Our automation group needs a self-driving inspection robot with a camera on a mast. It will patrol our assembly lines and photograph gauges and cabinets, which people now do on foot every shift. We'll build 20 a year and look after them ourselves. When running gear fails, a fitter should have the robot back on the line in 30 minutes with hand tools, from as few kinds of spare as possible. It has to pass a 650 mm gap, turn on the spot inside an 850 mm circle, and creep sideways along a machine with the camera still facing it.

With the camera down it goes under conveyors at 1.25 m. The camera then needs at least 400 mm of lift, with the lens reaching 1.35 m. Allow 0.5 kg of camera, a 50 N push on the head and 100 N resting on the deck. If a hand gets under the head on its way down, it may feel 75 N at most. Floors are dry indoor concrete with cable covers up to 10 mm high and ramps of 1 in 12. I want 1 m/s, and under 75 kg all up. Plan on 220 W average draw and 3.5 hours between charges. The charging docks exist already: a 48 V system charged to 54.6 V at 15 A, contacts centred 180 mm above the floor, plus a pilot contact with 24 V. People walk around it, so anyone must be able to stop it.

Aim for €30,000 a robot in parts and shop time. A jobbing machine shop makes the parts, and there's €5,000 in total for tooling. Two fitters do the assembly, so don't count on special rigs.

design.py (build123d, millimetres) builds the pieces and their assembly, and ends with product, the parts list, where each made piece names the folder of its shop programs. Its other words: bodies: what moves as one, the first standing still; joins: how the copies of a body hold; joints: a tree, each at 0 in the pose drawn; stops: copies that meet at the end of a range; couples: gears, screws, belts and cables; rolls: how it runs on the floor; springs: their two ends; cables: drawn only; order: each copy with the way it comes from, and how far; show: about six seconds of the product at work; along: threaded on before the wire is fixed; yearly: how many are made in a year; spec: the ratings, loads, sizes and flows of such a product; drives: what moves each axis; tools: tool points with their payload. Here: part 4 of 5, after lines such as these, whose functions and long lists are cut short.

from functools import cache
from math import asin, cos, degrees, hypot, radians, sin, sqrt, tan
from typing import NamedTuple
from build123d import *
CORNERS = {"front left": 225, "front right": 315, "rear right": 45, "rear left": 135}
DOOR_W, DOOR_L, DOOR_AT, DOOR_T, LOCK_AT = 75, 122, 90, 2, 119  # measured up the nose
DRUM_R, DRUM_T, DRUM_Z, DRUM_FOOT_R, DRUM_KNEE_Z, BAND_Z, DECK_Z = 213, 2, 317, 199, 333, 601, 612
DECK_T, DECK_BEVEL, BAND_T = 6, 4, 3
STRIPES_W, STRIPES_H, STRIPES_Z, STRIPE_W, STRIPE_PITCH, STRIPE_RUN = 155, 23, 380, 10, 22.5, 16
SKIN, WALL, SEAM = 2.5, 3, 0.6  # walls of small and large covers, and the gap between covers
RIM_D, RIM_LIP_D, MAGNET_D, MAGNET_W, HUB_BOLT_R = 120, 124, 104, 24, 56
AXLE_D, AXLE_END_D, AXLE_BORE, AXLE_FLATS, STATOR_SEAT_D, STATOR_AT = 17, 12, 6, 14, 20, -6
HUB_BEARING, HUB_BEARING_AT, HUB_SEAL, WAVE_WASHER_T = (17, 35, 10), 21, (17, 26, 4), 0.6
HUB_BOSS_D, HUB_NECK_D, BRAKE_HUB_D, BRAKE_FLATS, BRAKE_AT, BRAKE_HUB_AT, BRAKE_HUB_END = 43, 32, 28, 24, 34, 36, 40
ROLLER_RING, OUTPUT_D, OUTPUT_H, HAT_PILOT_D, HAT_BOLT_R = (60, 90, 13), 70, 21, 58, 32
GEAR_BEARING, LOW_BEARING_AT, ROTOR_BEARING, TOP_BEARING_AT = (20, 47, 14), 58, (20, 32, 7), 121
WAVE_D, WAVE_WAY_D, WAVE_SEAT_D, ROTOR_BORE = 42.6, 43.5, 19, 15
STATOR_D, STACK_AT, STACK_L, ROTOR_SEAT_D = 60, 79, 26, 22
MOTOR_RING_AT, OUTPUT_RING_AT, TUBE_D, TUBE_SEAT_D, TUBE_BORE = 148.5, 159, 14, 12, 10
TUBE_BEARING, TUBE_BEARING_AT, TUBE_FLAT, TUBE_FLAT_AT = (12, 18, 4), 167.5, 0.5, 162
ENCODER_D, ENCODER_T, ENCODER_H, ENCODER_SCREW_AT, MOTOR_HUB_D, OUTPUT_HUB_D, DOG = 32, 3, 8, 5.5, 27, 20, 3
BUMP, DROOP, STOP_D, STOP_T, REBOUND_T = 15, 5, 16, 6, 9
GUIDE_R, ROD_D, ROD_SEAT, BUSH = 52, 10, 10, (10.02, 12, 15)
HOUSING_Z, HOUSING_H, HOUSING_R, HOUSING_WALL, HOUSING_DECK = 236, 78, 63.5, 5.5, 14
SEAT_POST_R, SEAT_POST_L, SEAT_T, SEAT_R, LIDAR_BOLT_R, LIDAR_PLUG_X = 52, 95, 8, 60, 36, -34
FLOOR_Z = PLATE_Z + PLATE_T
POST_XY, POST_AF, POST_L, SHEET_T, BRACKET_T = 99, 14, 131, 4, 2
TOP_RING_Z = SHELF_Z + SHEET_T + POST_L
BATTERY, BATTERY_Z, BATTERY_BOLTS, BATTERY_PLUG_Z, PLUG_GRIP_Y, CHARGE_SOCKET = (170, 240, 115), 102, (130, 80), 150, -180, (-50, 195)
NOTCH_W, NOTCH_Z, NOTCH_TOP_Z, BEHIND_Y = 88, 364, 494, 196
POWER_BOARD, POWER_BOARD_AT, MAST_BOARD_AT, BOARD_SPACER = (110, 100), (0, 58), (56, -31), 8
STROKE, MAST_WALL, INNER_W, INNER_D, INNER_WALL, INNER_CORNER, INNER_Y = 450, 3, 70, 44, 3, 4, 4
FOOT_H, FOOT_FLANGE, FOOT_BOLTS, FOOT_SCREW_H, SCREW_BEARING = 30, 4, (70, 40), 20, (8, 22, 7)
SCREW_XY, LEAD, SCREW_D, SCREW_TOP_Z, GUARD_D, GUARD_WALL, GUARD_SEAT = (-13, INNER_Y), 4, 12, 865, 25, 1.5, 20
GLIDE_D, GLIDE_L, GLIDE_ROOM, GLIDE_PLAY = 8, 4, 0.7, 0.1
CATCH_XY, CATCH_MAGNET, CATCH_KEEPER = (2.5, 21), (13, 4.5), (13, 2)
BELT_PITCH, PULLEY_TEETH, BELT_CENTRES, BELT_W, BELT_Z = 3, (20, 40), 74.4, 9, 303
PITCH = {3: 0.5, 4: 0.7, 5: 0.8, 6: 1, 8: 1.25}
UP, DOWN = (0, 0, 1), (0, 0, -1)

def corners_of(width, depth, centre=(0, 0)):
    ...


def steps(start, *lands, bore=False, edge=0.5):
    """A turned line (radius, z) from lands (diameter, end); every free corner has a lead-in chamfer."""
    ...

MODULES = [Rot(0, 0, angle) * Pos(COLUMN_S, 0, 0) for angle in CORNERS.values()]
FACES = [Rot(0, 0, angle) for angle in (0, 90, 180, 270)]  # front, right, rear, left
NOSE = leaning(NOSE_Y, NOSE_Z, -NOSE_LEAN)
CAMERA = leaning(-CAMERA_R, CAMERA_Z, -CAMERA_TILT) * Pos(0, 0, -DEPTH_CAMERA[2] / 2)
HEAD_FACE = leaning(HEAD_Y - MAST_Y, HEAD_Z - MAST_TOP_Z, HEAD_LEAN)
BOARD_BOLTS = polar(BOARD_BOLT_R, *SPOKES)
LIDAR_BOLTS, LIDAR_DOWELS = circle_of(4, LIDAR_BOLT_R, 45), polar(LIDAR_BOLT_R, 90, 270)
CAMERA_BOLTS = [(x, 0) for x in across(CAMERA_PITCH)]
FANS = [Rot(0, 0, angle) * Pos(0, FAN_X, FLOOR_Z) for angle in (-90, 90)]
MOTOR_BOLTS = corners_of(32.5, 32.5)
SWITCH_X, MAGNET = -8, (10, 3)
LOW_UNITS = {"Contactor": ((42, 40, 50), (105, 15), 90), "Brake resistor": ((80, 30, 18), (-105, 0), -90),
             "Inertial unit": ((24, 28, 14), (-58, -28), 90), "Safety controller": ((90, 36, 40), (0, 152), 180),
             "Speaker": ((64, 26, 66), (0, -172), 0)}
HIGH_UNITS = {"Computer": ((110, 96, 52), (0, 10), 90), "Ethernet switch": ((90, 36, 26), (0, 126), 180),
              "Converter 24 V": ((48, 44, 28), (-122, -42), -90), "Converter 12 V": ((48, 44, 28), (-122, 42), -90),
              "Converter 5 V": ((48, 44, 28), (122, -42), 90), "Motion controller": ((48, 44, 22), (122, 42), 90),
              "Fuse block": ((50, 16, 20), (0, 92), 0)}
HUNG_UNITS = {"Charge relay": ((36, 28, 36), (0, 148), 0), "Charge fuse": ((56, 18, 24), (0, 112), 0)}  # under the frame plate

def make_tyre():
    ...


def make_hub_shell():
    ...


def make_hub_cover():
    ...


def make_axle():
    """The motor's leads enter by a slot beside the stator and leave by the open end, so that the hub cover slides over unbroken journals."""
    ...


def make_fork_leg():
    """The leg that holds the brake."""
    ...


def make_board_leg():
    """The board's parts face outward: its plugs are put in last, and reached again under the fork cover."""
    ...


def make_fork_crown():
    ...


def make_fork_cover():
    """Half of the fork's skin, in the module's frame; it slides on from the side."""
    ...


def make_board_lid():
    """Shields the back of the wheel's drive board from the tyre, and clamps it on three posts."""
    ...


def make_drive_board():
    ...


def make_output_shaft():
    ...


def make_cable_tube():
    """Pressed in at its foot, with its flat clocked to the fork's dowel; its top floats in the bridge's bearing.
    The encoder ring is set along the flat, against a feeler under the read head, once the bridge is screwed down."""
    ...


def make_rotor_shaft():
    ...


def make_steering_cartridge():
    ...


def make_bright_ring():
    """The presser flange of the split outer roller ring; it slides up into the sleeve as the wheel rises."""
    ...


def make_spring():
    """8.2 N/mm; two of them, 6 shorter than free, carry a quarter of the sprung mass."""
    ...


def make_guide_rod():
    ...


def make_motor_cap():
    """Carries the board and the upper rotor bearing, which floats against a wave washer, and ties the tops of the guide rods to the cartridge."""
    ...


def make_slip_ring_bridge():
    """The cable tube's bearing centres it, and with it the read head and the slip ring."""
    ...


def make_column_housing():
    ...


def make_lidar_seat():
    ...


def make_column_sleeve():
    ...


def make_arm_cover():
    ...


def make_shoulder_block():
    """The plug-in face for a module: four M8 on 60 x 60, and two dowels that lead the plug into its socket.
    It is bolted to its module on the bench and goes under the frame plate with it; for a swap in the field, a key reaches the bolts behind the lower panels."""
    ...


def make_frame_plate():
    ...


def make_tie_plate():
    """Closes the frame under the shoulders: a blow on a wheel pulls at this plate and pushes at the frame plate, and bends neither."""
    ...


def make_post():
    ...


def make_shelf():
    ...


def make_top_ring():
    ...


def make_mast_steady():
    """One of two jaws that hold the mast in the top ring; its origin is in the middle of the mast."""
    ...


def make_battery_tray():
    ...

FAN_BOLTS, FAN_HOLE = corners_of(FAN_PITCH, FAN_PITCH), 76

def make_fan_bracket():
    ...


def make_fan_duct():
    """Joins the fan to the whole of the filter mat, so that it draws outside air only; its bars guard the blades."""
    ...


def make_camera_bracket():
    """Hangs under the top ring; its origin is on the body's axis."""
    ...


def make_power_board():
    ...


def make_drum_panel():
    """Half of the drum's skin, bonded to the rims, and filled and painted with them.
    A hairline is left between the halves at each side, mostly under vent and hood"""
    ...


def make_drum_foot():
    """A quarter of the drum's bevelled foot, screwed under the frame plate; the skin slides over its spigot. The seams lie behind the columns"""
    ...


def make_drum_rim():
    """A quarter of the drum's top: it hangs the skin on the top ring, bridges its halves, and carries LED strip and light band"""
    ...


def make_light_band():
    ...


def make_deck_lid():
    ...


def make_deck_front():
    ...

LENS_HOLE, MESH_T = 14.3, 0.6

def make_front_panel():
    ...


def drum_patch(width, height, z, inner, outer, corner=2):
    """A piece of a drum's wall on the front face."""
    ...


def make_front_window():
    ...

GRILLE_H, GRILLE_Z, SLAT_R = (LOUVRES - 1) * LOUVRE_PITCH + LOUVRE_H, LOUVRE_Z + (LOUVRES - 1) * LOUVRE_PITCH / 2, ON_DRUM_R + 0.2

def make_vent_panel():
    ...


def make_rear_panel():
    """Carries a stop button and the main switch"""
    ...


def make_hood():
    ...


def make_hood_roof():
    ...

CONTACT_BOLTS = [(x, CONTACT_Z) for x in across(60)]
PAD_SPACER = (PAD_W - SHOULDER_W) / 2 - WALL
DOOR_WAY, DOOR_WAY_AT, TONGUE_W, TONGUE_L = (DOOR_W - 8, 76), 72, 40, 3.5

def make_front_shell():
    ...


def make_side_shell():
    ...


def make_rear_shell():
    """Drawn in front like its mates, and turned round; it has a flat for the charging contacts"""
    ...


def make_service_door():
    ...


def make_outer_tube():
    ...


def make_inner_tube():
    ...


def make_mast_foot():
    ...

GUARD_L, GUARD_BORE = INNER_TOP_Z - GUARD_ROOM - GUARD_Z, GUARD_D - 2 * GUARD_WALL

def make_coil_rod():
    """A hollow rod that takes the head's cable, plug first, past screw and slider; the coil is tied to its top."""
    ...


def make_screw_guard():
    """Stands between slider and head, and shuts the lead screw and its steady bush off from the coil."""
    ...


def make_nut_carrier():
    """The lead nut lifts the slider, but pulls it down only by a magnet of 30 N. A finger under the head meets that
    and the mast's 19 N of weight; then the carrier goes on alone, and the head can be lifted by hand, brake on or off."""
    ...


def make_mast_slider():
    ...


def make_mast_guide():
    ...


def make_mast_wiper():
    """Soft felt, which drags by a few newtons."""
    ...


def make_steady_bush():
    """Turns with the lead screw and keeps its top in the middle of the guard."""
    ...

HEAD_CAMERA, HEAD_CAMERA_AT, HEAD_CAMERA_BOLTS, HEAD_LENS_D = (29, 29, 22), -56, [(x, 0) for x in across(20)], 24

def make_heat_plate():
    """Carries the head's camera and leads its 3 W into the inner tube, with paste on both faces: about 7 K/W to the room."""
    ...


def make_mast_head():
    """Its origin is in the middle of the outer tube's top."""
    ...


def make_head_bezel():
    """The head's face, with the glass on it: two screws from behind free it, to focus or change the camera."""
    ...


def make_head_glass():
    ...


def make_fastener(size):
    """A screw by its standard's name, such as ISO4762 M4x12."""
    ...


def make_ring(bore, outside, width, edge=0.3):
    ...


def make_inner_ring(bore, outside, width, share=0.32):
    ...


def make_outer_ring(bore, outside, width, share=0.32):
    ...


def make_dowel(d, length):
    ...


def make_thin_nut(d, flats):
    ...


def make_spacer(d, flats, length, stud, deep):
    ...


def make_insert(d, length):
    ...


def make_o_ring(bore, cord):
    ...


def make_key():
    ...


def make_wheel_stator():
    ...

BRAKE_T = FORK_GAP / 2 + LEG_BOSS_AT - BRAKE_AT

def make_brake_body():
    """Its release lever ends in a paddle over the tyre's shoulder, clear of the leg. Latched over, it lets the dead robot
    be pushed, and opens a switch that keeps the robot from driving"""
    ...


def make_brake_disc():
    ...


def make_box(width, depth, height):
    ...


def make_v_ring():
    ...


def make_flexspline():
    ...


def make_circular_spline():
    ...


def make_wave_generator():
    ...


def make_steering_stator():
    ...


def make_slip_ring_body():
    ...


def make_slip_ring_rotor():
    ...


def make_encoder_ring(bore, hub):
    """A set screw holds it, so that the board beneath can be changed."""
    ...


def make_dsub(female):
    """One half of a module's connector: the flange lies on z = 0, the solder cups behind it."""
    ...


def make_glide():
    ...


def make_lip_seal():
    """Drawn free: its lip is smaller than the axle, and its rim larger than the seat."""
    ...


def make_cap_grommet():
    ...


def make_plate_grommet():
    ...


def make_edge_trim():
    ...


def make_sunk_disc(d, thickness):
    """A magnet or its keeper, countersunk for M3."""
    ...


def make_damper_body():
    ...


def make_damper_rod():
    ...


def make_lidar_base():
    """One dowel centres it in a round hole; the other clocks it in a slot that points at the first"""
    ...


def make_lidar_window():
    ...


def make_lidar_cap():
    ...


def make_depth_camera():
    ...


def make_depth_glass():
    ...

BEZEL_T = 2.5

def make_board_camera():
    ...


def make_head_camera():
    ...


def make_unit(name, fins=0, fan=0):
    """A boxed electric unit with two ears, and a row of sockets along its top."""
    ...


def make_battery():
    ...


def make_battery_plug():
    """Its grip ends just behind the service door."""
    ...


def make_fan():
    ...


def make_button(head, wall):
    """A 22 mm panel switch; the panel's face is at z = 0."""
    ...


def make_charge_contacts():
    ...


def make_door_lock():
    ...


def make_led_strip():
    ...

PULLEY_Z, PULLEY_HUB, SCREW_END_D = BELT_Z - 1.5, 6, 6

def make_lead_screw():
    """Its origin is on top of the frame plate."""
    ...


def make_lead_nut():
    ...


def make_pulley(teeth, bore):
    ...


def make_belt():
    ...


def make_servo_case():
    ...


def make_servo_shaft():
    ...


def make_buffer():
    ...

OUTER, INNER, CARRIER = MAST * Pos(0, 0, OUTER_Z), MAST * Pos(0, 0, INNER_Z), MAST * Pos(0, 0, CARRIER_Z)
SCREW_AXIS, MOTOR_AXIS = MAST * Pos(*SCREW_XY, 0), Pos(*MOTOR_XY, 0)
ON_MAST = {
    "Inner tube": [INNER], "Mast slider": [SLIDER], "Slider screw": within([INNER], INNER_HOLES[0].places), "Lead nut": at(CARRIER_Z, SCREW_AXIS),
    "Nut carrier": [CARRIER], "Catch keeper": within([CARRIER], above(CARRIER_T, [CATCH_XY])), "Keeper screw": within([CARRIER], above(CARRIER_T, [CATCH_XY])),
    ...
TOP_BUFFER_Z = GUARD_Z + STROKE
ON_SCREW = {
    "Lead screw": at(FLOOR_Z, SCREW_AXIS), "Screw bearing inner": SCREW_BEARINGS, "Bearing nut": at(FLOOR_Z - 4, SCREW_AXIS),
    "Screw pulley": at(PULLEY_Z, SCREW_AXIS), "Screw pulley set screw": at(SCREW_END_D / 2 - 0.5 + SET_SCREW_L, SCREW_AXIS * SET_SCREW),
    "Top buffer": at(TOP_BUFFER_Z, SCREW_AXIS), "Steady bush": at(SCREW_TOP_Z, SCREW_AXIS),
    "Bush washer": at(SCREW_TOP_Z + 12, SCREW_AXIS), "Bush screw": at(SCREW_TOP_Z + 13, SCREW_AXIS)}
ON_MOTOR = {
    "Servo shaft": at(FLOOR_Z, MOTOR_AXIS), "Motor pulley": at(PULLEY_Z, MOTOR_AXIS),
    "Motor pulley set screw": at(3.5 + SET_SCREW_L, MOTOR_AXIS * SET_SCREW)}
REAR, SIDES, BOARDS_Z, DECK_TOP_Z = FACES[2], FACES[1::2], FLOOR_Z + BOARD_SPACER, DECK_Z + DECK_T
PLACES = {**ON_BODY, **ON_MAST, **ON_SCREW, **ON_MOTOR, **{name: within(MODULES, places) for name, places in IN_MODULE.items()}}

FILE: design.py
# Every metal thread, the axle nuts and the bearing nut included, is set with medium threadlocker
SCREWS = {
    "Hub screw": "ISO7380 M3x10", "Brake screw": "ISO4762 M3x16", "Lid screw": "ISO10642 M3x16", "Leg screw": "ISO4762 M6x25",
    "Crown screw": "ISO4762 M5x25", "Fork cover screw": "ISO7380 M3x10", "Flexspline screw": "ISO4762 M3x8", "Ring screw": "ISO10642 M4x16",
    "Spline screw": "ISO4762 M3x16", "Cap screw": "ISO4762 M3x12", "Rod screw": "ISO4762 M5x16", "Bridge screw": "ISO4762 M3x40",
    "Slip ring screw": "TAPPING 2.9x9.5", "Seat screw": "ISO10642 M5x16", "Lidar screw": "ISO7380 M4x16", "Sleeve screw": "ISO10642 M3x10",
    "Arm cover screw": "ISO10642 M3x10", "Module bolt": "ISO4762 M8x25", "Shoulder screw": "ISO4762 M6x20", "Shell screw": "ISO7380 M4x10",
    "Tie screw": "ISO4762 M6x16", "Plug screw": "ISO7380 M3x6", "Socket screw": "ISO7380 M3x6", "Duct screw": "ISO7380 M4x10",
    "Slider screw": "ISO7380 M4x12", "Lead nut screw": "ISO4762 M3x12", "Head screw": "ISO10642 M3x12", "Head camera screw": "ISO4762 M3x8",
    "Screw pulley set screw": "ISO4026 M3x6", "Motor pulley set screw": "ISO4026 M3x6", "Bush screw": "ISO7380 M4x10",
    "Post screw": "ISO4762 M6x20", "Post stud": "ISO4026 M6x25", "Battery screw": "ISO7380 M5x10", "Tray screw": "ISO4762 M6x10",
    "Board screw": "ISO7380 M3x6", "Plate unit screw": "ISO7380 M4x10", "Shelf unit screw": "ISO7380 M4x8", "Fan screw": "ISO7380 M4x10",
    "Fan bracket screw": "ISO7380 M4x8", "Camera bracket screw": "ISO7380 M4x6", "Depth camera screw": "ISO7380 M3x6", "Drum screw": "ISO7380 M4x8",
    "Hood screw": "TAPPING 2.9x9.5", "Front panel screw": "TAPPING 2.9x13", "Panel screw": "TAPPING 2.9x9.5", "Deck screw": "ISO10642 M6x16",
    "Contact screw": "ISO4762 M4x20", "Foot screw": "ISO4762 M6x20", "Tube screw": "ISO10642 M4x10", "Guide screw": "ISO4026 M3x6",
    "Servo screw": "ISO4762 M4x16", "Motor ring screw": "ISO4026 M3x4", "Output ring screw": "ISO4026 M3x3", "Magnet screw": "ISO10642 M3x10",
    "Hung unit screw": "ISO7380 M4x10", "Steady screw": "ISO7380 M4x8", "Drum foot screw": "ISO10642 M3x10", "Keeper screw": "ISO10642 M3x8",
    "Catch screw": "ISO10642 M3x12", "Heat plate screw": "ISO10642 M3x6", "Bezel screw": "TAPPING 2.9x13"}


def placed(name, piece=None):
    """All copies of a piece; a screw is known by its name."""
    piece = piece or make_fastener(SCREWS[name])
    return [place * piece for place in PLACES[name]]


if __name__ == "__main__":
    assembly = Compound(children=[
        *placed("Frame plate", make_frame_plate()),  # Frame plate
        *placed("Tie plate", make_tie_plate()),  # Tie plate
        *placed("Post", make_post()),  # Post
        *placed("Post screw"),  # Post screw
        *placed("Post stud"),  # Post stud
        *placed("Shelf", make_shelf()),  # Shelf
        *placed("Top ring", make_top_ring()),  # Top ring
        *placed("Mast steady", make_mast_steady()),  # Mast steady
        *placed("Steady screw"),  # Steady screw
        *placed("Deck spacer", make_spacer(6, 12, DECK_Z - TOP_RING_Z - SHEET_T, 14, 11.5)),  # Deck spacer
        *placed("Plate grommet", make_plate_grommet()),  # Plate grommet
        *placed("Edge trim", make_edge_trim()),  # Edge trim
        *placed("Battery tray", make_battery_tray()),  # Battery tray
        *placed("Battery", make_battery()),  # Battery
        *placed("Battery plug", make_battery_plug()),  # Battery plug
        *placed("Battery screw"),  # Battery screw
        *placed("Tray screw"),  # Tray screw
        *placed("Power board", make_power_board()),  # Power board
        *placed("Mast drive board", make_drive_board()),  # Mast drive board
        *placed("Board spacer", make_spacer(3, 5.5, BOARD_SPACER, 6, 6)),  # Board spacer
        *placed("Board screw"),  # Board screw
        *placed("Contactor", make_unit("Contactor")),  # Contactor
        *placed("Brake resistor", make_unit("Brake resistor", 4)),  # Brake resistor
        *placed("Inertial unit", make_unit("Inertial unit")),  # Inertial unit
        *placed("Safety controller", make_unit("Safety controller")),  # Safety controller
        *placed("Speaker", make_unit("Speaker")),  # Speaker
        *placed("Computer", make_unit("Computer", 12, 60)),  # Computer
        *placed("Ethernet switch", make_unit("Ethernet switch")),  # Ethernet switch
        *placed("Converter 24 V", make_unit("Converter 24 V", 6)),  # Converter 24 V
        *placed("Converter 12 V", make_unit("Converter 12 V", 6)),  # Converter 12 V
        *placed("Converter 5 V", make_unit("Converter 5 V", 6)),  # Converter 5 V
        *placed("Motion controller", make_unit("Motion controller")),  # Motion controller
        *placed("Fuse block", make_unit("Fuse block")),  # Fuse block
        *placed("Charge relay", make_unit("Charge relay")),  # Charge relay
        *placed("Charge fuse", make_unit("Charge fuse")),  # Charge fuse
        *placed("Hung unit screw"),  # Hung unit screw
        *placed("Plate unit screw"),  # Plate unit screw
        *placed("Shelf unit screw"),  # Shelf unit screw
        *placed("Fan bracket", make_fan_bracket()),  # Fan bracket
        *placed("Fan", make_fan()),  # Fan
        *placed("Fan screw"),  # Fan screw
        *placed("Fan bracket screw"),  # Fan bracket screw
        *placed("Fan duct", make_fan_duct()),  # Fan duct
        *placed("Duct screw"),  # Duct screw
        *placed("Camera bracket", make_camera_bracket()),  # Camera bracket
        *placed("Camera bracket screw"),  # Camera bracket screw
        *placed("Depth camera", make_depth_camera()),  # Depth camera
        *placed("Depth glass", make_depth_glass()),  # Depth glass
        *placed("Depth camera screw"),  # Depth camera screw
        *placed("Drum panel", make_drum_panel()),  # Drum panel
        *placed("Drum rim", make_drum_rim()),  # Drum rim
        *placed("Drum foot", make_drum_foot()),  # Drum foot
        *placed("Drum foot screw"),  # Drum foot screw
        *placed("Drum screw"),  # Drum screw
        *placed("Hood", make_hood()),  # Hood
        *placed("Hood roof", make_hood_roof()),  # Hood roof
        *placed("Hood screw"),  # Hood screw
        *placed("Front panel", make_front_panel()),  # Front panel
        *placed("Front window", make_front_window()),  # Front window
        *placed("Speaker mesh", drum_patch(STRIPES_W + 4, STRIPES_H + 5, STRIPES_Z, DRUM_R + 0.1, DRUM_R + MESH_T)),  # Speaker mesh
        *placed("Front panel screw"),  # Front panel screw
        *placed("Board camera", make_board_camera()),  # Board camera
        *placed("Lens bezel", make_ring(14, 19, BEZEL_T, 0.6)),  # Lens bezel
        *placed("Vent panel", make_vent_panel()),  # Vent panel
        *placed("Vent filter", drum_patch(NOTCH_W - 3, GRILLE_H - 0.4, GRILLE_Z, SLAT_R - 4, SLAT_R)),  # Vent filter
        *placed("Rear panel", make_rear_panel()),  # Rear panel
        *placed("Panel screw"),  # Panel screw
        *placed("Stop button", make_button(40, DECK_T)),  # Stop button
        *placed("Main switch", make_button(26, WALL)),  # Main switch
        *placed("Button nut", make_ring(22, 30, 5)),  # Button nut
        *placed("LED strip", make_led_strip()),  # LED strip
        *placed("Light band", make_light_band()),  # Light band
        *placed("Deck lid", make_deck_lid()),  # Deck lid
        *placed("Deck front", make_deck_front()),  # Deck front
        *placed("Deck screw"),  # Deck screw
        *placed("Antenna", make_box(20, 90, 1.5)),  # Antenna
        *placed("Front shell", make_front_shell()),  # Front shell
        *placed("Rear shell", make_rear_shell()),  # Rear shell
        *placed("Side shell", make_side_shell()),  # Side shell
        *placed("Service door", make_service_door()),  # Service door
        *placed("Door insert", make_insert(5, 7)),  # Door insert
        *placed("Door lock", make_door_lock()),  # Door lock
        *placed("Charge contacts", make_charge_contacts()),  # Charge contacts
        *placed("Contact screw"),  # Contact screw
        *placed("Mast foot", make_mast_foot()),  # Mast foot
        *placed("Foot screw"),  # Foot screw
        *placed("Screw bearing outer", make_outer_ring(*SCREW_BEARING)),  # Screw bearing outer
        *placed("Coil rod", make_coil_rod()),  # Coil rod
        *placed("Buffer", make_buffer()),  # Buffer
        *placed("Outer tube", make_outer_tube()),  # Outer tube
        *placed("Tube screw"),  # Tube screw
        *placed("Mast guide", make_mast_guide()),  # Mast guide
        *placed("Guide screw"),  # Guide screw
        *placed("Guide glide", make_glide()),  # Guide glide
        *placed("Mast wiper", make_mast_wiper()),  # Mast wiper
        *placed("Limit switch", make_box(10, 6, 24)),  # Limit switch
        *placed("Servo case", make_servo_case()),  # Servo case
        *placed("Servo screw"),  # Servo screw
        *placed("Servo washer", make_ring(4.3, 12, 1, 0)),  # Servo washer
        *placed("Belt", make_belt()),  # Belt
        *placed("Inner tube", make_inner_tube()),  # Inner tube
        *placed("Mast slider", make_mast_slider()),  # Mast slider
        *placed("Slider screw"),  # Slider screw
        *placed("Slider glide", make_glide()),  # Slider glide
        *placed("Screw guard", make_screw_guard()),  # Screw guard
        *placed("Lead nut", make_lead_nut()),  # Lead nut
        *placed("Lead nut screw"),  # Lead nut screw
        *placed("Nut carrier", make_nut_carrier()),  # Nut carrier
        *placed("Catch keeper", make_sunk_disc(*CATCH_KEEPER)),  # Catch keeper
        *placed("Keeper screw"),  # Keeper screw
        *placed("Catch magnet", make_sunk_disc(*CATCH_MAGNET)),  # Catch magnet
        *placed("Catch screw"),  # Catch screw
        *placed("Switch magnet", make_sunk_disc(*MAGNET)),  # Switch magnet
        *placed("Magnet screw"),  # Magnet screw
        *placed("Mast head", make_mast_head()),  # Mast head
        *placed("Head screw"),  # Head screw
        *placed("Heat plate", make_heat_plate()),  # Heat plate
        *placed("Heat plate screw"),  # Heat plate screw
        *placed("Head bezel", make_head_bezel()),  # Head bezel
        *placed("Bezel screw"),  # Bezel screw
        *placed("Head glass", make_head_glass()),  # Head glass
        *placed("Head camera", make_head_camera()),  # Head camera
        *placed("Head camera screw"),  # Head camera screw
        *placed("Lead screw", make_lead_screw()),  # Lead screw
        *placed("Screw bearing inner", make_inner_ring(*SCREW_BEARING)),  # Screw bearing inner
        *placed("Bearing nut", make_thin_nut(8, 13)),  # Bearing nut
        *placed("Screw pulley", make_pulley(PULLEY_TEETH[1], SCREW_END_D)),  # Screw pulley
        *placed("Screw pulley set screw"),  # Screw pulley set screw
        *placed("Top buffer", make_ring(SCREW_D - 0.3, GUARD_BORE - 1, SCREW_TOP_Z - TOP_BUFFER_Z)),  # Top buffer
        *placed("Steady bush", make_steady_bush()),  # Steady bush
        *placed("Bush washer", make_ring(4.3, 12, 1, 0)),  # Bush washer
        *placed("Bush screw"),  # Bush screw
        *placed("Servo shaft", make_servo_shaft()),  # Servo shaft
        *placed("Motor pulley", make_pulley(PULLEY_TEETH[0], 8)),  # Motor pulley
        *placed("Motor pulley set screw"),  # Motor pulley set screw
        *placed("Tyre", make_tyre()),  # Tyre
        *placed("Hub shell", make_hub_shell()),  # Hub shell
        *placed("Hub cover", make_hub_cover()),  # Hub cover
        *placed("Magnet ring", make_ring(93.8, MAGNET_D - 0.12, MAGNET_W, 0.5)),  # Magnet ring
        *placed("Hub bearing outer", make_outer_ring(*HUB_BEARING)),  # Hub bearing outer
        *placed("Lip seal", make_lip_seal()),  # Lip seal
        *placed("Wave washer", make_ring(AXLE_D + 0.3, 22, WAVE_WASHER_T, 0)),  # Wave washer
        *placed("Hub O-ring", make_o_ring(101.5, 1.5)),  # Hub O-ring
        *placed("Wheel encoder ring", make_ring(HUB_NECK_D + 0.05, HUB_BOSS_D, 3)),  # Wheel encoder ring
        *placed("Brake disc", make_brake_disc()),  # Brake disc
        *placed("Hub screw"),  # Hub screw
        *placed("Axle", make_axle()),  # Axle
        *placed("Stator key", make_key()),  # Stator key
        *placed("Wheel stator", make_wheel_stator()),  # Wheel stator
        *placed("Hub bearing inner", make_inner_ring(*HUB_BEARING)),  # Hub bearing inner
        *placed("Fork leg", make_fork_leg()),  # Fork leg
        *placed("Board leg", make_board_leg()),  # Board leg
        *placed("Axle nut", make_thin_nut(AXLE_END_D, 18)),  # Axle nut
        *placed("Brake body", make_brake_body()),  # Brake body
        *placed("Brake screw"),  # Brake screw
        *placed("Wheel drive board", make_drive_board()),  # Wheel drive board
        *placed("Board lid", make_board_lid()),  # Board lid
        *placed("Wheel read head", make_box(14, 7, 4)),  # Wheel read head
        *placed("Lid screw"),  # Lid screw
        *placed("Leg screw"),  # Leg screw
        *placed("Fork crown", make_fork_crown()),  # Fork crown
        *placed("V-ring", make_v_ring()),  # V-ring
        *placed("Crown screw"),  # Crown screw
        *placed("Crown dowel", make_dowel(4, 10)),  # Crown dowel
        *placed("Fork cover", make_fork_cover()),  # Fork cover
        *placed("Fork cover screw"),  # Fork cover screw
        *placed("Output shaft", make_output_shaft()),  # Output shaft
        *placed("Roller ring inner", make_inner_ring(*ROLLER_RING, 0.48)),  # Roller ring inner
        *placed("Flexspline", make_flexspline()),  # Flexspline
        *placed("Flexspline screw"),  # Flexspline screw
        *placed("Cable tube", make_cable_tube()),  # Cable tube
        *placed("Tube bearing inner", make_inner_ring(*TUBE_BEARING)),  # Tube bearing inner
        *placed("Output encoder ring", make_encoder_ring(TUBE_D + 0.05, OUTPUT_HUB_D)),  # Output encoder ring
        *placed("Output ring screw"),  # Output ring screw
        *placed("Slip ring rotor", make_slip_ring_rotor()),  # Slip ring rotor
        *placed("Rotor shaft", make_rotor_shaft()),  # Rotor shaft
        *placed("Wave generator", make_wave_generator()),  # Wave generator
        *placed("Steering rotor", make_ring(ROTOR_SEAT_D, 35.8, STACK_L)),  # Steering rotor
        *placed("Rotor bearing inner", make_inner_ring(*ROTOR_BEARING)),  # Rotor bearing inner
        *placed("Gear bearing inner", make_inner_ring(*GEAR_BEARING)),  # Gear bearing inner
        *placed("Motor encoder ring", make_encoder_ring(WAVE_SEAT_D, MOTOR_HUB_D)),  # Motor encoder ring
        *placed("Motor ring screw"),  # Motor ring screw
        *placed("Steering cartridge", make_steering_cartridge()),  # Steering cartridge
        *placed("Roller ring outer", make_outer_ring(*ROLLER_RING, 0.48)),  # Roller ring outer
        *placed("Bright ring", make_bright_ring()),  # Bright ring
        *placed("Ring screw"),  # Ring screw
        *placed("Circular spline", make_circular_spline()),  # Circular spline
        *placed("Spline screw"),  # Spline screw
        *placed("Rotor bearing outer", make_outer_ring(*ROTOR_BEARING)),  # Rotor bearing outer
        *placed("Gear bearing outer", make_outer_ring(*GEAR_BEARING)),  # Gear bearing outer
        *placed("Tube bearing outer", make_outer_ring(*TUBE_BEARING)),  # Tube bearing outer
        *placed("Steering stator", make_steering_stator()),  # Steering stator
        *placed("Motor cap", make_motor_cap()),  # Motor cap
        *placed("Cap screw"),  # Cap screw
        *placed("Rotor wave washer", make_ring(27.5, 31.5, WAVE_WASHER_T, 0)),  # Rotor wave washer
        *placed("Cap grommet", make_cap_grommet()),  # Cap grommet
        *placed("Guide rod", make_guide_rod()),  # Guide rod
        *placed("Rod screw"),  # Rod screw
        *placed("Stop washer", make_ring(ROD_D - 0.2, STOP_D, STOP_T, 0)),  # Stop washer
        *placed("Rebound buffer", make_ring(ROD_D - 0.2, 18, REBOUND_T, 0)),  # Rebound buffer
        *placed("Steering drive board", make_drive_board()),  # Steering drive board
        *placed("Slip ring bridge", make_slip_ring_bridge()),  # Slip ring bridge
        *placed("Output read head", make_box(14, 8, 2.5)),  # Output read head
        *placed("Bridge screw"),  # Bridge screw
        *placed("Slip ring body", make_slip_ring_body()),  # Slip ring body
        *placed("Slip ring screw"),  # Slip ring screw
        *placed("Damper rod", make_damper_rod()),  # Damper rod
        *placed("Column housing", make_column_housing()),  # Column housing
        *placed("Guide bush", make_ring(BUSH[0], BUSH[1] + 0.04, BUSH[2])),  # Guide bush
        *placed("Spring", make_spring()),  # Spring
        *placed("Damper body", make_damper_body()),  # Damper body
        *placed("Seat post", make_spacer(5, 8, SEAT_POST_L, 7, 12)),  # Seat post
        *placed("Lidar seat", make_lidar_seat()),  # Lidar seat
        *placed("Seat screw"),  # Seat screw
        *placed("Lidar base", make_lidar_base()),  # Lidar base
        *placed("Lidar window", make_lidar_window()),  # Lidar window
        *placed("Lidar cap", make_lidar_cap()),  # Lidar cap
        *placed("Lidar dowel", make_dowel(4, 12)),  # Lidar dowel
        *placed("Lidar screw"),  # Lidar screw
        *placed("Column sleeve", make_column_sleeve()),  # Column sleeve
        *placed("Sleeve screw"),  # Sleeve screw
        *placed("Arm cover", make_arm_cover()),  # Arm cover
        *placed("Arm cover screw"),  # Arm cover screw
        *placed("Module dowel", make_dowel(6, 16)),  # Module dowel
        *placed("Module plug", make_dsub(False)),  # Module plug
        *placed("Plug screw"),  # Plug screw
        *placed("Module socket", make_dsub(True)),  # Module socket
        *placed("Socket screw"),  # Socket screw
        *placed("Shoulder block", make_shoulder_block()),  # Shoulder block
        *placed("Module bolt"),  # Module bolt
        *placed("Shoulder screw"),  # Shoulder screw
        *placed("Shoulder dowel", make_dowel(6, 16)),  # Shoulder dowel
        *placed("Tie screw"),  # Tie screw
        *placed("Shell spacer", make_spacer(4, 7, PAD_SPACER, 6, 8)),  # Shell spacer
        *placed("Shell screw"),  # Shell screw
    ])


# ---- Pieces
BLACK, GREY, WHITE, BARE, ANODISED = "#19191b paint", "#38383a paint", "#e6e6e6 paint", "aluminium", "#1f1f21 anodised aluminium"
ALUMINIUM, SHEET, NYLON = "aluminium 6061-T6", "aluminium 5052-H32", "PA12"


def made(material, finish, *names, folder=None):
    return {name: {"folder": folder or name.lower().replace(" ", "_"), "material": material, "finish": finish} for name in names}


def bought(what, finish, grams, *threads, material=None):
    return {"bought": what, "finish": finish, "grams": grams, **({"threads": list(threads)} if threads else {}), **({"material": material} if material else {})}


def thread(d, start, end, male=False, pitch=0):
    return {"male": male, "d": d, "pitch": pitch or PITCH[d], "from": list(start), "to": list(end)}


def tapped_in(d, points, start, end):
    return [thread(d, (x, y, start), (x, y, end)) for x, y in points]


def hub_thread(bore, hub):
    return thread(3, (hub / 2, 0, ENCODER_SCREW_AT), (bore / 2, 0, ENCODER_SCREW_AT))


def spacer(d, length, stud, deep, grams):
    return bought(f"hex spacer M{d} x {length:g}, male-female", "zinc steel", grams, thread(d, (0, 0, 0), (0, 0, -stud), True),
                  thread(d, (0, 0, length), (0, 0, length - deep)), material="steel")


REDUCER = "strain wave reducer set, size 17, hollow, ratio 50"
HUB_MOTOR = "frameless outer-rotor motor 48 V 150 W, 3 N m rated, 8 N m peak, with Hall sensors"

STEER_MOTOR = "frameless motor 60 mm, 48 V 80 W, 0.25 N m rated, 0.7 N m peak"
BRAKE = "spring-applied brake 5 N m, 48 V 10 W, with latching hand release and release switch"
ROLLER = "crossed roller bearing RB6013, 60 x 90 x 13"
SLIP_RING = "capsule slip ring, 2 x 10 A and 4 x 2 A"
DAMPER_UNIT = "hydraulic damper M10 x 1, two-way, stroke 25"
LIDAR = "360 degree lidar, 24 V 9 W, Ethernet"
DEPTH = "stereo depth camera 90 x 25 x 25, USB 3, 5 V 3 W"
LEAD_SCREW = "lead screw Tr12 x 4 with machined ends and flanged bronze nut"
SERVO = "servo motor 40 mm, 48 V 50 W, 0.16 N m rated, 0.48 N m peak, with holding brake and encoder"
THIN_BEARING = "thin ball bearing 6701, 12 x 18 x 4"
ANGULAR = "angular contact bearing 708, 8 x 22 x 7"
SET_SCREW_THREAD = thread(3, (9, 0, -PULLEY_HUB / 2), (3, 0, -PULLEY_HUB / 2))

PIECES = {
    **made("rubber NR", "black rubber", "Tyre"),
    **made(ALUMINIUM, ANODISED, "Hub shell", "Hub cover", "Fork leg", "Board leg", "Fork crown"),
    **made(ALUMINIUM, BARE, "Steering cartridge", "Bright ring", "Motor cap", "Cable tube", "Column housing", "Lidar seat", "Shoulder block",
           "Frame plate", "Tie plate", "Post", "Mast foot"),
    **made("alloy steel 42CrMo4", "blackened steel", "Axle", "Output shaft", "Rotor shaft"),
    **made("steel C45", "steel", "Guide rod"),
    **made("spring steel", "steel", "Spring"),
    **made(SHEET, BARE, "Shelf", "Top ring", "Battery tray", "Fan bracket", "Mast steady", "Heat plate"),
    **made(SHEET, ANODISED, "Camera bracket"),
    **made("aluminium 6063-T6", ANODISED, "Outer tube", "Inner tube"),
    **made(ALUMINIUM, BARE, "Coil rod", "Screw guard"),
    **made("acetal (POM)", "black plastic", "Mast slider", "Nut carrier", "Mast guide", "Steady bush"),
    **made("felt", "black felt", "Mast wiper"),
    **made(NYLON, BLACK, "Fork cover", "Column sleeve", "Arm cover", "Hood", "Mast head", "Head bezel"),
    **made(NYLON, "black plastic", "Board lid", "Slip ring bridge", "Fan duct"),
    **made(SHEET, WHITE, "Drum panel"),
    **made(NYLON, WHITE, "Drum rim", "Drum foot", "Front panel", "Vent panel", "Rear panel"),
    **made(NYLON, GREY, "Front shell", "Rear shell", "Side shell", "Service door"),
    **made("ABS", "#e6e6e6 plastic", "Deck lid", "Deck front", "Hood roof"),
    **made("acrylic", "#2a2a2c plastic", "Front window", "Head glass"),
    **made("acrylic", "#f1f6a4 plastic", "Light band"),
    **made("FR4", "green plastic", "Wheel drive board", "Steering drive board", "Mast drive board", folder="drive_board"),
    **made("FR4", "green plastic", "Power board"),
    **{name: {"bought": size} for name, size in SCREWS.items()},
    **{name: {"bought": size, "finish": "blackened steel"} for name, size in SCREWS.items()
       if name in ("Hub screw", "Fork cover screw", "Sleeve screw", "Arm cover screw", "Hood screw", "Head screw", "Guide screw", "Bezel screw")},
    "Shell screw": {"bought": SCREWS["Shell screw"], "finish": "stainless steel"},
    "Axle nut": {"bought": "ISO4035 M12x1"}, "Bearing nut": {"bought": "ISO4035 M8x1"}, "Door insert": {"bought": "INSERT M5x7"},
    "Lidar dowel": {"bought": "ISO2338 4x12"}, "Crown dowel": {"bought": "ISO2338 4x10"},
    "Module dowel": {"bought": "ISO2338 6x16"}, "Shoulder dowel": {"bought": "ISO2338 6x16"},
    "Catch magnet": bought("countersunk pot magnet 13 x 4.5, 30 N, for M3", "chrome", 4),
    "Catch keeper": bought("countersunk steel keeper disc 13 x 2, for M3", "zinc steel", 2, material="steel"),
    "Switch magnet": bought("countersunk neodymium magnet 10 x 3, for M3", "chrome", 2),
    "Hub O-ring": {"bought": "ORING 101.5x1.5"},
    "Hub bearing inner": {"bought": "BEARING 6003"}, "Hub bearing outer": {"bought": "BEARING 6003"},
    "Rotor bearing inner": {"bought": "BEARING 6804"}, "Rotor bearing outer": {"bought": "BEARING 6804"},
    "Gear bearing inner": {"bought": "BEARING 6204"}, "Gear bearing outer": {"bought": "BEARING 6204"},
    "Tube bearing inner": bought(THIN_BEARING, "steel", 1), "Tube bearing outer": bought(THIN_BEARING, "steel", 2),
    "Module plug": bought("combination D-sub 17W2, pins, for blind mating", "zinc steel", 18),
    "Module socket": bought("combination D-sub 17W2, sockets, for blind mating", "zinc steel", 20),
    **dict.fromkeys(("Slider glide", "Guide glide"), bought("acetal glide screw M8 x 4, self-locking", "white plastic", 0.3,
                                                            thread(GLIDE_D, (0, 0, 0), (0, 0, -GLIDE_L), True), material="acetal (POM)")),
    "Screw bearing inner": bought(ANGULAR, "steel", 4), "Screw bearing outer": bought(ANGULAR, "steel", 8),
    "Roller ring inner": bought(ROLLER, "steel", 130), "Roller ring outer": bought(ROLLER, "steel", 170),
    "Wheel stator": bought(HUB_MOTOR, "copper", 620), "Magnet ring": bought(HUB_MOTOR, "steel", 280),
    "Steering stator": bought(STEER_MOTOR, "copper", 270), "Steering rotor": bought(STEER_MOTOR, "steel", 110),
    "Circular spline": bought(REDUCER, "steel", 70), "Flexspline": bought(REDUCER, "steel", 50), "Wave generator": bought(REDUCER, "steel", 60),
    "Brake body": bought(BRAKE, "blackened steel", 290, *tapped_in(3, BOARD_BOLTS, BRAKE_T, BRAKE_T - 9)), "Brake disc": bought(BRAKE, "dark grey plastic", 20),
    "Slip ring body": bought(SLIP_RING, "black plastic", 35), "Slip ring rotor": bought(SLIP_RING, "black plastic", 15),
    "Damper body": bought(DAMPER_UNIT, "blackened steel", 24, thread(10, (0, 0, 0), (0, 0, -HOUSING_DECK), True, 1)),
    "Damper rod": bought(DAMPER_UNIT, "chrome", 4, thread(3, (0, 0, 0), (0, 0, -6), True)),
    "Lip seal": bought("radial lip seal 17 x 26 x 4", "black rubber", 2, material="rubber NBR"),
    "V-ring": bought("V-ring seal for a 70 shaft", "black rubber", 5, material="rubber NBR"),
    "Wave washer": bought("wave washer for a 17 shaft, 1.5 free", "steel", 1, material="spring steel"),
    "Rotor wave washer": bought("wave washer for a 32 bearing, 1.8 free", "steel", 1, material="spring steel"),
    "Cap grommet": bought("flanged cable sleeve for a 7 hole", "black rubber", 1, material="rubber"),
    "Plate grommet": bought("grommet for a 34 hole in an 8 wall", "black rubber", 4, material="rubber"),
    "Edge trim": bought("rubber edge trim for 4 sheet, 410 long", "black rubber", 12, material="rubber"),
    "Stator key": bought("parallel key DIN 6885 A 5 x 5 x 14", "steel", 3, material="steel"),
    "Guide bush": bought("wrapped PTFE-lined bush 10 x 12 x 15, greased", "bronze", 4, material="bronze"),
    "Stop washer": bought("urethane bumper washer 10 x 16 x 6, 90 Shore A", "#d9a520 rubber", 1, material="rubber"),
    "Rebound buffer": bought("urethane bumper 10 x 18 x 9", "#d9a520 rubber", 2, material="rubber"),
    "Wheel encoder ring": bought("magnetic encoder ring 32 x 43, 4096 counts", "dark grey plastic", 8),
    "Motor encoder ring": bought("magnetic encoder ring 19 x 32 on a hub, for commutation", "dark grey plastic", 12, hub_thread(WAVE_SEAT_D, MOTOR_HUB_D)),
    "Output encoder ring": bought("absolute magnetic encoder ring 14 x 32 on a hub, 17 bit", "dark grey plastic", 12, hub_thread(TUBE_D, OUTPUT_HUB_D)),
    "Wheel read head": bought("magnetic encoder read head, 3.3 V", "green plastic", 2),
    "Output read head": bought("absolute encoder read head, 3.3 V, SPI", "green plastic", 2),
    "Lidar base": bought(LIDAR, BARE, 230, *tapped_in(4, LIDAR_BOLTS, 0, 10)), "Lidar window": bought(LIDAR, "#0c0c14 plastic", 300),
    "Lidar cap": bought(LIDAR, BARE, 70),
    "Depth camera": bought(DEPTH, "#77777a paint", 68, *tapped_in(3, CAMERA_BOLTS, 0, 6)), "Depth glass": bought(DEPTH, "#0c0c14 plastic", 4),
    "Board camera": bought("panel-mount USB camera, 5 V 1 W, M14 barrel", "#0c0c14 plastic", 18, thread(14, (0, 0, 0), (0, 0, WALL + BEZEL_T), True, 0.5)),
    "Lens bezel": bought("bezel nut M14 x 0.5", ANODISED, 1, thread(14, (0, 0, 0), (0, 0, BEZEL_T), pitch=0.5)),
    "Head camera": bought("inspection camera 29 x 29 with lens and angled plug, GMSL2 with power over its coax, 12 V 3 W", "black paint", 130, *tapped_in(3, HEAD_CAMERA_BOLTS, 0, 7)),
    "Seat post": spacer(5, SEAT_POST_L, 7, 12, 38), "Deck spacer": spacer(6, 14, 14, 11.5, 14), "Board spacer": spacer(3, BOARD_SPACER, 6, 6, 2),
    "Shell spacer": spacer(4, PAD_SPACER, 6, 8, 4),
    "Battery plug": bought("two-pole battery plug 60 V 50 A, with pull grip", "#c0281e plastic", 45),
    "Battery": bought("lithium battery pack 48 V 20 Ah, 54.6 V full, with protection board, thermistor and 40 A fuse", "#27408b plastic", 7000,
                      *tapped_in(5, corners_of(*BATTERY_BOLTS), 0, 11)),
    "Contactor": bought("DC contactor 48 V 60 A with mirror contact, coil 24 V 4 W", "black plastic", 180),
    "Charge relay": bought("DC contactor 60 V 30 A, normally open, with mirror contact, coil 24 V 2 W", "black plastic", 90),
    "Charge fuse": bought("fuse holder with 10 x 38 fuse, 20 A, 80 V DC, breaks 10 kA", "black plastic", 45),
    "Brake resistor": bought("braking resistor 22 ohm 100 W, with thermal cut-out", "brass", 90),
    "Inertial unit": bought("inertial measuring unit, 5 V, CAN", "#c0281e paint", 25),
    "Safety controller": bought("two-channel safety controller, 24 V 3 W, with relay outputs for 60 V 2 A", "#e8c51c plastic", 160),
    "Speaker": bought("boxed speaker with amplifier, USB, 5 V 3 W", "black plastic", 90),
    "Computer": bought("GPU computer, 12 V 60 W, with finned sink, its own fan, radio and a GMSL2 camera input", ANODISED, 850),
    "Ethernet switch": bought("8-port Ethernet switch that feeds its ports, 24 V 4 W", "dark grey paint", 160),
    "Converter 24 V": bought("DC-DC converter 48 V to 24 V, 100 W", BARE, 130),
    "Converter 12 V": bought("DC-DC converter 48 V to 12 V, 120 W", BARE, 130),
    "Converter 5 V": bought("DC-DC converter 48 V to 5 V, 30 W", BARE, 110),
    "Motion controller": bought("real-time CAN motion controller, 5 V 2 W", "dark grey paint", 80),
    "Fuse block": bought("four-way block of blade fuses, 12 V: 7.5 A, 2 A and 2 x 1 A", "black plastic", 30),
    "Fan": bought("fan 80 x 25, 12 V 2 W, with tapped corners", "black plastic", 80, *tapped_in(4, FAN_BOLTS, 0, 25)),
    "Vent filter": bought("filter mat, 4 thick", "black foam", 3, material="foam"),
    "Speaker mesh": bought("acoustic mesh", "black fabric", 1, material="fabric"),
    "LED strip": {**bought("LED strip 12 V 10 W, self-adhesive", "white plastic", 30), "flexible": True},
    "Antenna": bought("self-adhesive Wi-Fi antenna", "black plastic", 4),
    "Stop button": bought("emergency stop button 22 mm, two break contacts", "#c0281e plastic", 55, thread(22, (0, 0, 0), (0, 0, -DECK_T - 12), True, 1)),
    "Main switch": bought("rotary main switch 22 mm, 60 V 40 A", "black plastic", 70, thread(22, (0, 0, 0), (0, 0, -WALL - 12), True, 1)),
    "Button nut": bought("ring nut M22 x 1", "black plastic", 3, thread(22, (0, 0, 0), (0, 0, 5), pitch=1)),
    "Charge contacts": bought("two-pole charging contact pad with pilot contact, 60 V 20 A", "brass", 70, *tapped_in(4, [(x, 0) for x, _ in CONTACT_BOLTS], 0, 9)),
    "Door lock": bought("slotted captive panel screw M5, head 18", "#2e2e30 paint", 11, thread(5, (0, 0, 0), (0, 0, -10), True)),
    "Lead screw": bought(LEAD_SCREW, "steel", 430, thread(8, (0, 0, 1), (0, 0, -10), True, 1),
                         thread(4, (0, 0, SCREW_TOP_Z - FLOOR_Z + 12), (0, 0, SCREW_TOP_Z - FLOOR_Z + 1))),
    "Lead nut": bought(LEAD_SCREW, "bronze", 55),
    "Servo case": bought(SERVO, "black paint", 480, *tapped_in(4, MOTOR_BOLTS, 0, 10)), "Servo shaft": bought(SERVO, "steel", 28),
    "Screw pulley": bought("timing pulley HTD 3M, 40 teeth, bore 6", BARE, 40, SET_SCREW_THREAD),
    "Motor pulley": bought("timing pulley HTD 3M, 20 teeth, bore 8", BARE, 11, SET_SCREW_THREAD),
    "Belt": bought("timing belt HTD 240-3M-9", "black rubber", 6, material="rubber"),
    "Bush washer": bought("large washer ISO 7093 M4", "zinc steel", 1, material="steel"),
    "Servo washer": bought("large washer ISO 7093 M4", "zinc steel", 1, material="steel"),
    "Buffer": bought("rubber buffer 10 x 12 with M4 stud", "black rubber", 3, thread(4, (0, 0, 0), (0, 0, -8), True)),
    "Top buffer": bought("rubber buffer ring 12 x 21 x 10", "black rubber", 3, material="rubber"),
    "Limit switch": bought("reed limit switch, worked by a magnet, self-adhesive", "black plastic", 3)}


# ---- Bodies, joints and the order of assembly
def copies(name, module=None):
    """The names of a piece's copies: all, or those of one module."""
    names = [f"{name}-{n + 1}" for n in range(len(PLACES[name]))]
    share = len(names) // len(MODULES)
    return names if module is None else names[module * share:(module + 1) * share]


def body(places, module=None):
    return [copy for name in places for copy in copies(name, module)]


def point(frame, *xyz):
    return [round(v, 3) for v in (frame * Pos(*xyz)).position]


def way(frame, direction):
    return [round(b - a, 5) for a, b in zip(frame.position, (frame * Pos(*direction)).position)]


class Bench:
    """Writes joins and steps of assembly for the body, or for one module in its own frame."""

    def __init__(self, module=None):
        self.module, self.frame = module, Location() if module is None else MODULES[module]

    def names(self, *pieces):
        """A piece's name means all its copies here; (name, n, ...) picks some."""
        return [copy for piece in pieces for copy in (
            copies(piece, self.module) if isinstance(piece, str) else [copies(piece[0], self.module)[n] for n in piece[1:]])]

    def join(self, how, piece, other):
        first, second = self.names(piece), self.names(other)
        return [[a, second[n % len(second)], how] for n, a in enumerate(first)]

    def first(self, *pieces):
        return [{"put": self.names(*pieces)}]

    def put(self, direction, travel, *pieces):
        return [{"put": self.names(*pieces), "from": way(self.frame, direction), "travel": travel}]

    def bring(self, moves, *pieces):
        """The moves lead from the place outward."""
        return [{"put": self.names(*pieces), "path": [way(self.frame, move) for move in moves]}]

    def lay(self, how, *pieces):
        return [{"put": self.names(*pieces), "in_place": how}]

    def axial(self, piece, travel, sense=1):
        """Each copy comes along its own axis."""
        by_way = {}
        for copy in self.names(piece):
            name, _, number = copy.rpartition("-")
            by_way.setdefault(tuple(way(PLACES[name][int(number) - 1], (0, 0, sense))), []).append(copy)
        return [{"put": names, "from": list(direction), "travel": travel} for direction, names in by_way.items()]

    def screw(self, piece):
        return self.axial(piece, float(SCREWS[piece if isinstance(piece, str) else piece[0]].split("x")[-1]) + 2)

    def build(self, name, steps, **coming):
        name = name if self.module is None else f"{list(CORNERS)[self.module]} {name}"
        return [{"group": name, "steps": steps}, {"put": ["@" + name], **coming}]

    def group(self, name, direction, travel, steps):
        return self.build(name, steps, travel=travel, **{"from": way(self.frame, direction)})


def module_joins(b):
    """Round seats are bonded with retaining compound, the tyre with rubber-to-metal adhesive."""
    return (b.join("glue", "Tyre", "Hub shell") + b.join("glue", "Magnet ring", "Hub shell") + b.join("glue", "Wheel encoder ring", "Hub cover")
            + b.join("press", ("Hub bearing outer", 0), "Hub shell") + b.join("press", ("Hub bearing outer", 1), "Hub cover")
            + b.join("press", ("Lip seal", 0), "Hub shell") + b.join("press", ("Lip seal", 1), "Hub cover")
            + b.join("glue", "Wheel stator", "Axle") + b.join("glue", "Wheel read head", "Board lid")
            + b.join("press", "Cable tube", "Output shaft") + b.join("glue", "Wave generator", "Rotor shaft") + b.join("glue", "Steering rotor", "Rotor shaft")
            + b.join("press", "Gear bearing inner", "Rotor shaft") + b.join("press", "Cap grommet", "Motor cap") + b.join("press", "Crown dowel", "Output shaft")
            + b.join("glue", "Steering stator", "Steering cartridge") + b.join("glue", "Gear bearing outer", "Steering cartridge")
            + b.join("glue", "Tube bearing outer", "Slip ring bridge")
            + b.join("press", "Rebound buffer", "Guide rod") + b.join("press", "Shoulder dowel", "Shoulder block")
            + b.join("glue", "Output read head", "Slip ring bridge") + b.join("press", "Stop washer", "Guide rod")
            + b.join("press", "Guide bush", "Column housing") + b.join("press", "Module dowel", "Column housing") + b.join("press", "Lidar dowel", "Lidar seat"))


def module_steps(b):
    brake_side, board_side = (0, 1, 0), (0, -1, 0)
    shell = (b.first("Hub shell") + b.put(board_side, 70, ("Lip seal", 0)) + b.put(board_side, 70, ("Hub bearing outer", 0), ("Hub bearing inner", 0))
             + b.put(board_side, 50, "Magnet ring") + b.put(board_side, 60, "Tyre"))
    cover = (b.first("Hub cover") + b.put(brake_side, 30, ("Lip seal", 1)) + b.put(brake_side, 30, ("Hub bearing outer", 1), ("Hub bearing inner", 1))
             + b.lay("opened", "Hub O-ring") + b.put(board_side, 10, "Wheel encoder ring"))
    brake_leg = b.first("Fork leg") + b.put(board_side, 30, "Brake body", "Brake disc") + b.screw("Brake screw")
    board_leg = (b.first("Board leg") + b.put(brake_side, 30, "Wheel drive board")
                 + b.group("lid", brake_side, 30, b.first("Board lid") + b.put(board_side, 20, "Wheel read head")) + b.screw("Lid screw"))
    # The O-ring is stretched over its spigot. The motor's leads are potted in the axle's slot with silicone,
    # and cover, leg and nut are threaded over their free ends
    wheel = (b.first("Axle") + b.put(UP, 15, "Stator key") + b.put(brake_side, 90, "Wheel stator")
             + b.put(board_side, 50, "Wave washer") + b.group("hub", brake_side, 100, shell)
             + b.group("hub cover", board_side, 60, cover) + b.screw("Hub screw") + b.group("brake leg", brake_side, 40, brake_leg)
             + b.group("board leg", board_side, 40, board_leg) + b.axial("Axle nut", 12))
    rotor = (b.first("Rotor shaft") + b.put(UP, 80, "Steering rotor") + b.put(DOWN, 30, "Gear bearing inner", "Gear bearing outer")
             + b.put(DOWN, 12, "Wave generator"))
    output = (b.first("Output shaft") + b.put(UP, 35, "Cable tube") + b.put(DOWN, 10, "Crown dowel") + b.put(DOWN, 25, "Roller ring inner", "Roller ring outer")
              + b.put(UP, 160, "Flexspline") + b.screw("Flexspline screw"))
    housing = (b.first("Column housing") + b.put(DOWN, 20, ("Guide bush", 0, 1)) + b.put(UP, 20, ("Guide bush", 2, 3)) + b.put((-1, 0, 0), 12, "Module dowel")
               + b.axial("Module plug", 25) + b.screw("Plug screw"))
    cap = (b.first("Motor cap") + b.put(UP, 14, "Cap grommet") + b.put(DOWN, 12, "Rotor wave washer")
           + b.put(DOWN, 12, "Rotor bearing outer", "Rotor bearing inner"))
    bridge = b.first("Slip ring bridge") + b.put(DOWN, 10, "Tube bearing outer", "Tube bearing inner") + b.put(DOWN, 10, "Output read head")
    lidar = b.first("Lidar seat") + b.put(UP, 12, "Lidar dowel") + b.put(UP, 10, "Lidar base", "Lidar window", "Lidar cap") + b.screw("Lidar screw")
    shoulder = b.first("Shoulder block") + b.put(UP, 12, "Shoulder dowel") + b.axial("Shell spacer", 10) + b.axial("Module socket", 20) + b.screw("Socket screw")
    # The flexspline goes into the circular spline while it is still round; the wave generator is turned in after it
    return (b.first("Steering cartridge") + b.put(DOWN, 60, "Circular spline") + b.screw("Spline screw") + b.group("output", DOWN, 180, output)
            + b.put(UP, 15, "Guide rod") + b.screw(("Rod screw", 0, 1)) + b.put(DOWN, 35, "Bright ring") + b.screw("Ring screw")
            + b.group("rotor", UP, 135, rotor) + b.put(UP, 110, "Steering stator")
            + b.group("crown", DOWN, 15, b.first("Fork crown") + b.put(UP, 12, "V-ring")) + b.screw("Crown screw")
            + b.put(UP, 120, "Stop washer") + b.put(UP, 10, "Spring") + b.group("housing", UP, 140, housing)
            + b.put(UP, 20, "Rebound buffer") + b.group("cap", UP, 60, cap) + b.screw("Cap screw") + b.screw(("Rod screw", 2, 3))
            + b.put(UP, 110, "Damper body", "Damper rod") + b.put(UP, 40, "Steering drive board") + b.put(UP, 30, "Motor encoder ring")
            + b.screw("Motor ring screw") + b.put(UP, 20, "Output encoder ring") + b.screw("Output ring screw") + b.group("bridge", UP, 35, bridge)
            + b.screw("Bridge screw") + b.put(UP, 20, "Slip ring body", "Slip ring rotor") + b.screw("Slip ring screw") + b.put(UP, 12, "Seat post")
            + b.group("lidar", UP, 15, lidar) + b.screw("Seat screw") + b.group("wheel", DOWN, 30, wheel) + b.screw("Leg screw")
            + b.put(brake_side, 80, ("Fork cover", 0)) + b.put(board_side, 80, ("Fork cover", 1)) + b.screw("Fork cover screw")
            + b.put((-1, 0, 0), 110, "Arm cover") + b.screw("Arm cover screw") + b.put(UP, 300, "Column sleeve") + b.screw("Sleeve screw")
            + b.group("shoulder", (-1, 0, 0), 20, shoulder) + b.screw("Module bolt"))


def mast_steps(b):
    carrier = (b.first("Nut carrier") + b.put(DOWN, 30, "Lead nut") + b.screw("Lead nut screw") + b.axial("Catch keeper", 5) + b.screw("Keeper screw"))
    slider = (b.first("Mast slider") + b.axial("Catch magnet", 8) + b.screw("Catch screw") + b.axial("Switch magnet", 15) + b.screw("Magnet screw")
              + b.axial("Slider glide", 6))
    tube = (b.first("Outer tube") + b.bring([(0, 10, 0), (0, 0, 80)], ("Board camera", 1)) + b.axial(("Lens bezel", 1), 6)
            + b.put(DOWN, 70, ("Limit switch", 0)) + b.bring([(0, 20, 0), (0, 0, 200)], ("Limit switch", 1)))
    return (b.first("Mast foot") + b.put(DOWN, 20, ("Screw bearing outer", 1), ("Screw bearing inner", 1))
            + b.put(DOWN, 20, ("Screw bearing outer", 0), ("Screw bearing inner", 0)) + b.put(UP, 12, "Buffer") + b.put(UP, 70, "Lead screw")
            + b.put(DOWN, 35, "Bearing nut") + b.put(UP, 25, "Coil rod") + b.group("carrier", UP, 530, carrier) + b.group("slider", UP, 530, slider)
            + b.put(UP, 25, "Top buffer") + b.put(UP, 15, "Steady bush") + b.put(UP, 5, "Bush washer") + b.screw("Bush screw") + b.put(UP, 490, "Screw guard")
            + b.put(UP, 640, "Inner tube") + b.screw("Slider screw") + b.group("outer tube", UP, 710, tube) + b.screw("Tube screw")
            + b.group("guide", UP, 60, b.first("Mast guide") + b.axial("Guide glide", 15)) + b.screw("Guide screw") + b.put(UP, 25, "Mast wiper")
            + b.put(UP, 30, "Heat plate") + b.screw("Heat plate screw") + b.put(UP, 50, "Mast head") + b.screw("Head screw")
            + b.axial("Head camera", 60) + b.screw("Head camera screw")
            + b.group("bezel", way(HEAD_FACE, UP), 65, b.first("Head bezel") + b.axial("Head glass", 5)) + b.screw("Bezel screw"))


def drum_steps(b):
    """Top ring, skin, panels, hoods, depth cameras and light band are one unit."""
    forward, back = (0, -1, 0), (0, 1, 0)
    panel = b.first("Front panel") + b.put(back, 10, "Speaker mesh") + b.axial(("Board camera", 0), 35, -1) + b.axial(("Lens bezel", 0), 6) + b.axial("Front window", 6)
    front_half = b.first(("Drum panel", 0)) + b.group("front panel", forward, 30, panel) + b.screw("Front panel screw")
    steps = b.first("Top ring") + b.put(DOWN, 15, "Camera bracket") + b.screw("Camera bracket screw")
    for n in range(len(FACES)):
        steps += b.put(UP, 20, ("Drum rim", n))
    steps += b.screw("Drum screw") + b.group("front of the drum", forward, 230, front_half) + b.put(back, 230, ("Drum panel", 1))
    for n, face in enumerate(SIDES):
        steps += b.group(f"vent {n + 1}", way(face, forward), 15, b.first(("Vent panel", n)) + b.put(way(face, back), 10, ("Vent filter", n)))
    steps += b.screw(("Panel screw", *range(4), *range(8, 12)))
    for n, face in enumerate(FACES):
        steps += b.put(way(face, forward), 40, ("Hood", n)) + b.screw(("Hood screw", 2 * n, 2 * n + 1))
        steps += b.put(way(face * CAMERA, UP), 35, ("Depth camera", n), ("Depth glass", n))
        steps += b.bring([way(face * CAMERA, (0, 0, -85)), (0, 0, 100)], ("Depth camera screw", 2 * n, 2 * n + 1))
    return steps + b.axial("Hood roof", 5) + b.put(UP, 20, "LED strip") + b.put(UP, 20, "Light band")


def robot_steps(b):
    """Frame, mast and modules are cabled while the frame is open; the drum is lowered over them, and the deck closes last.
     With deck, deck spacers, mast steadies and rear panel off, the drum lifts
    over the mast and lays both floors of the electrics open; the four lower panels pull off, and the battery slides out to the rear."""
    forward, back = (0, -1, 0), (0, 1, 0)
    steps = b.first("Frame plate") + b.put(UP, 12, "Plate grommet")
    for n in range(len(FACES)):
        steps += b.put(DOWN, 30, ("Drum foot", n))
    steps += (b.screw("Drum foot screw") + b.put(DOWN, 15, *HUNG_UNITS) + b.screw("Hung unit screw")
              + b.put(UP, 40, "Servo case", "Servo shaft") + b.put(DOWN, 10, "Servo washer") + b.screw("Servo screw")
              + b.put(UP, 10, "Board spacer") + b.put(UP, 15, "Power board", "Mast drive board") + b.screw("Board screw")
              + b.put(UP, 15, *LOW_UNITS) + b.screw("Plate unit screw"))
    for n in range(2):
        screws = range(4 * n, 4 * n + 4)
        fan = (b.first(("Fan bracket", n)) + b.axial(("Fan", n), 10) + b.screw(("Fan screw", *screws))
               + b.put(way(FANS[n], back), 10, ("Fan duct", n)) + b.screw(("Duct screw", *screws)))
        steps += b.group(f"fan {n + 1}", UP, 25, fan)
    # The belt is endless: both pulleys are laid into it and go on their shafts together, with the motor's screws slack
    belt_drive = b.first("Screw pulley", "Motor pulley") + b.lay("wound", "Belt")
    steps += (b.screw("Fan bracket screw") + b.put(UP, 15, ("Post", 0, 1, 2, 3)) + b.screw("Post screw")
              + b.group("mast", UP, 60, mast_steps(b)) + b.screw("Foot screw") + b.group("belt drive", DOWN, 25, belt_drive)
              + b.screw("Screw pulley set screw") + b.screw("Motor pulley set screw"))
    for module in MODULE_BENCHES:
        steps += module.build("module", module_steps(module), path=[[0, 0, -15], way(module.frame, (120, 0, 0))])
    shelf = b.first("Shelf") + b.put(UP, 10, "Edge trim") + b.put(UP, 15, *HIGH_UNITS) + b.screw("Shelf unit screw")
    rear = b.first("Rear panel") + b.put(back, 50, ("Stop button", 1), "Main switch") + b.put(forward, 45, ("Button nut", 1, 2))
    steps += (b.screw("Shoulder screw") + b.put(DOWN, 240, "Tie plate") + b.screw("Tie screw") + b.screw("Post stud") + b.group("shelf", UP, 650, shelf)
              + b.put(UP, 15, ("Post", 4, 5, 6, 7)) + b.group("drum", UP, 780, drum_steps(b))
              + b.bring([(0, 0, 20), (40, 0, 0)], ("Mast steady", 0)) + b.bring([(0, 0, 20), (-40, 0, 0)], ("Mast steady", 1)) + b.screw("Steady screw")
              + b.put(UP, 18, "Deck spacer") + b.group("rear panel", back, 50, rear) + b.screw(("Panel screw", *range(4, 8))))
    front_shell = b.first("Front shell") + b.axial("Door insert", 12)
    rear_shell = b.first("Rear shell") + b.axial("Charge contacts", 10) + b.screw("Contact screw")
    door = {"put": b.names("Service door"), "turn": {"at": point(NOSE, 0, DOOR_AT - DOOR_L / 2, -DOOR_T), "axis": [1, 0, 0], "angle": 2},
            "path": [way(NOSE * Rot(2, 0, 0), (0, TONGUE_L + 1, 0)), way(NOSE, (0, 0, 15))]}
    lid = b.first("Deck lid") + b.put(UP, 50, ("Stop button", 0)) + b.put(DOWN, 45, ("Button nut", 0)) + b.put(DOWN, 5, "Antenna")
    return (steps + b.put(DOWN, 140, "Battery tray") + b.screw("Tray screw") + b.put(back, 420, "Battery") + b.screw("Battery screw")
            + b.put(forward, 20, "Battery plug") + b.group("front shell", forward, 300, front_shell) + b.group("rear shell", back, 300, rear_shell)
            + b.put((1, 0, 0), 300, ("Side shell", 0)) + b.put((-1, 0, 0), 300, ("Side shell", 1)) + b.screw("Shell screw") + [door] + b.axial("Door lock", 14)
            + b.put(forward, 120, "Deck front") + b.build("deck", lid, path=[[0, 0, 45], [0, 340, 0]]) + b.screw("Deck screw"))


BENCH, MODULE_BENCHES = Bench(), [Bench(k) for k in range(len(MODULES))]
BODIES = {"frame": [], "mast": body(ON_MAST), "lead screw": body(ON_SCREW), "mast motor": body(ON_MOTOR)}
JOINTS = [{"name": "mast lift", "type": "slide", "on": "frame", "moves": "mast", "at": point(INNER, 0, INNER_Y, 0), "axis": UP, "range": [0, STROKE]},
          {"name": "lead screw", "type": "hinge", "on": "frame", "moves": "lead screw", "at": point(SCREW_AXIS, 0, 0, FLOOR_Z), "axis": UP},
          {"name": "mast motor", "type": "hinge", "on": "frame", "moves": "mast motor", "at": point(MOTOR_AXIS, 0, 0, FLOOR_Z), "axis": UP}]
COUPLES = [{"follows": "lead screw", "drive": "mast lift", "ratio": -360 / LEAD, "between": ["Lead screw-1", "Lead nut-1"], "unit": True},
           {"follows": "mast motor", "drive": "lead screw", "between": ["Motor pulley-1", "Screw pulley-1"], "belt": "Belt-1"}]
# The ratings are for lifting; downward the drive reaches the head only through the nut carrier's magnet.
# It creeps over the last 30, and rises again if the lower limit switch does not see the slider come home
DRIVES = [{"joint": "mast lift", "by": ["Servo case-1", "Servo shaft-1"], "rated": 150, "peak": 450, "speed": 80, "brake": True}]
STOPS = [{"joint": "mast lift", "at": 0, "between": ["Nut carrier-1", "Buffer-1"]},
         {"joint": "mast lift", "at": STROKE, "between": ["Mast slider-1", "Top buffer-1"]}]
SPRING_SEATS = []
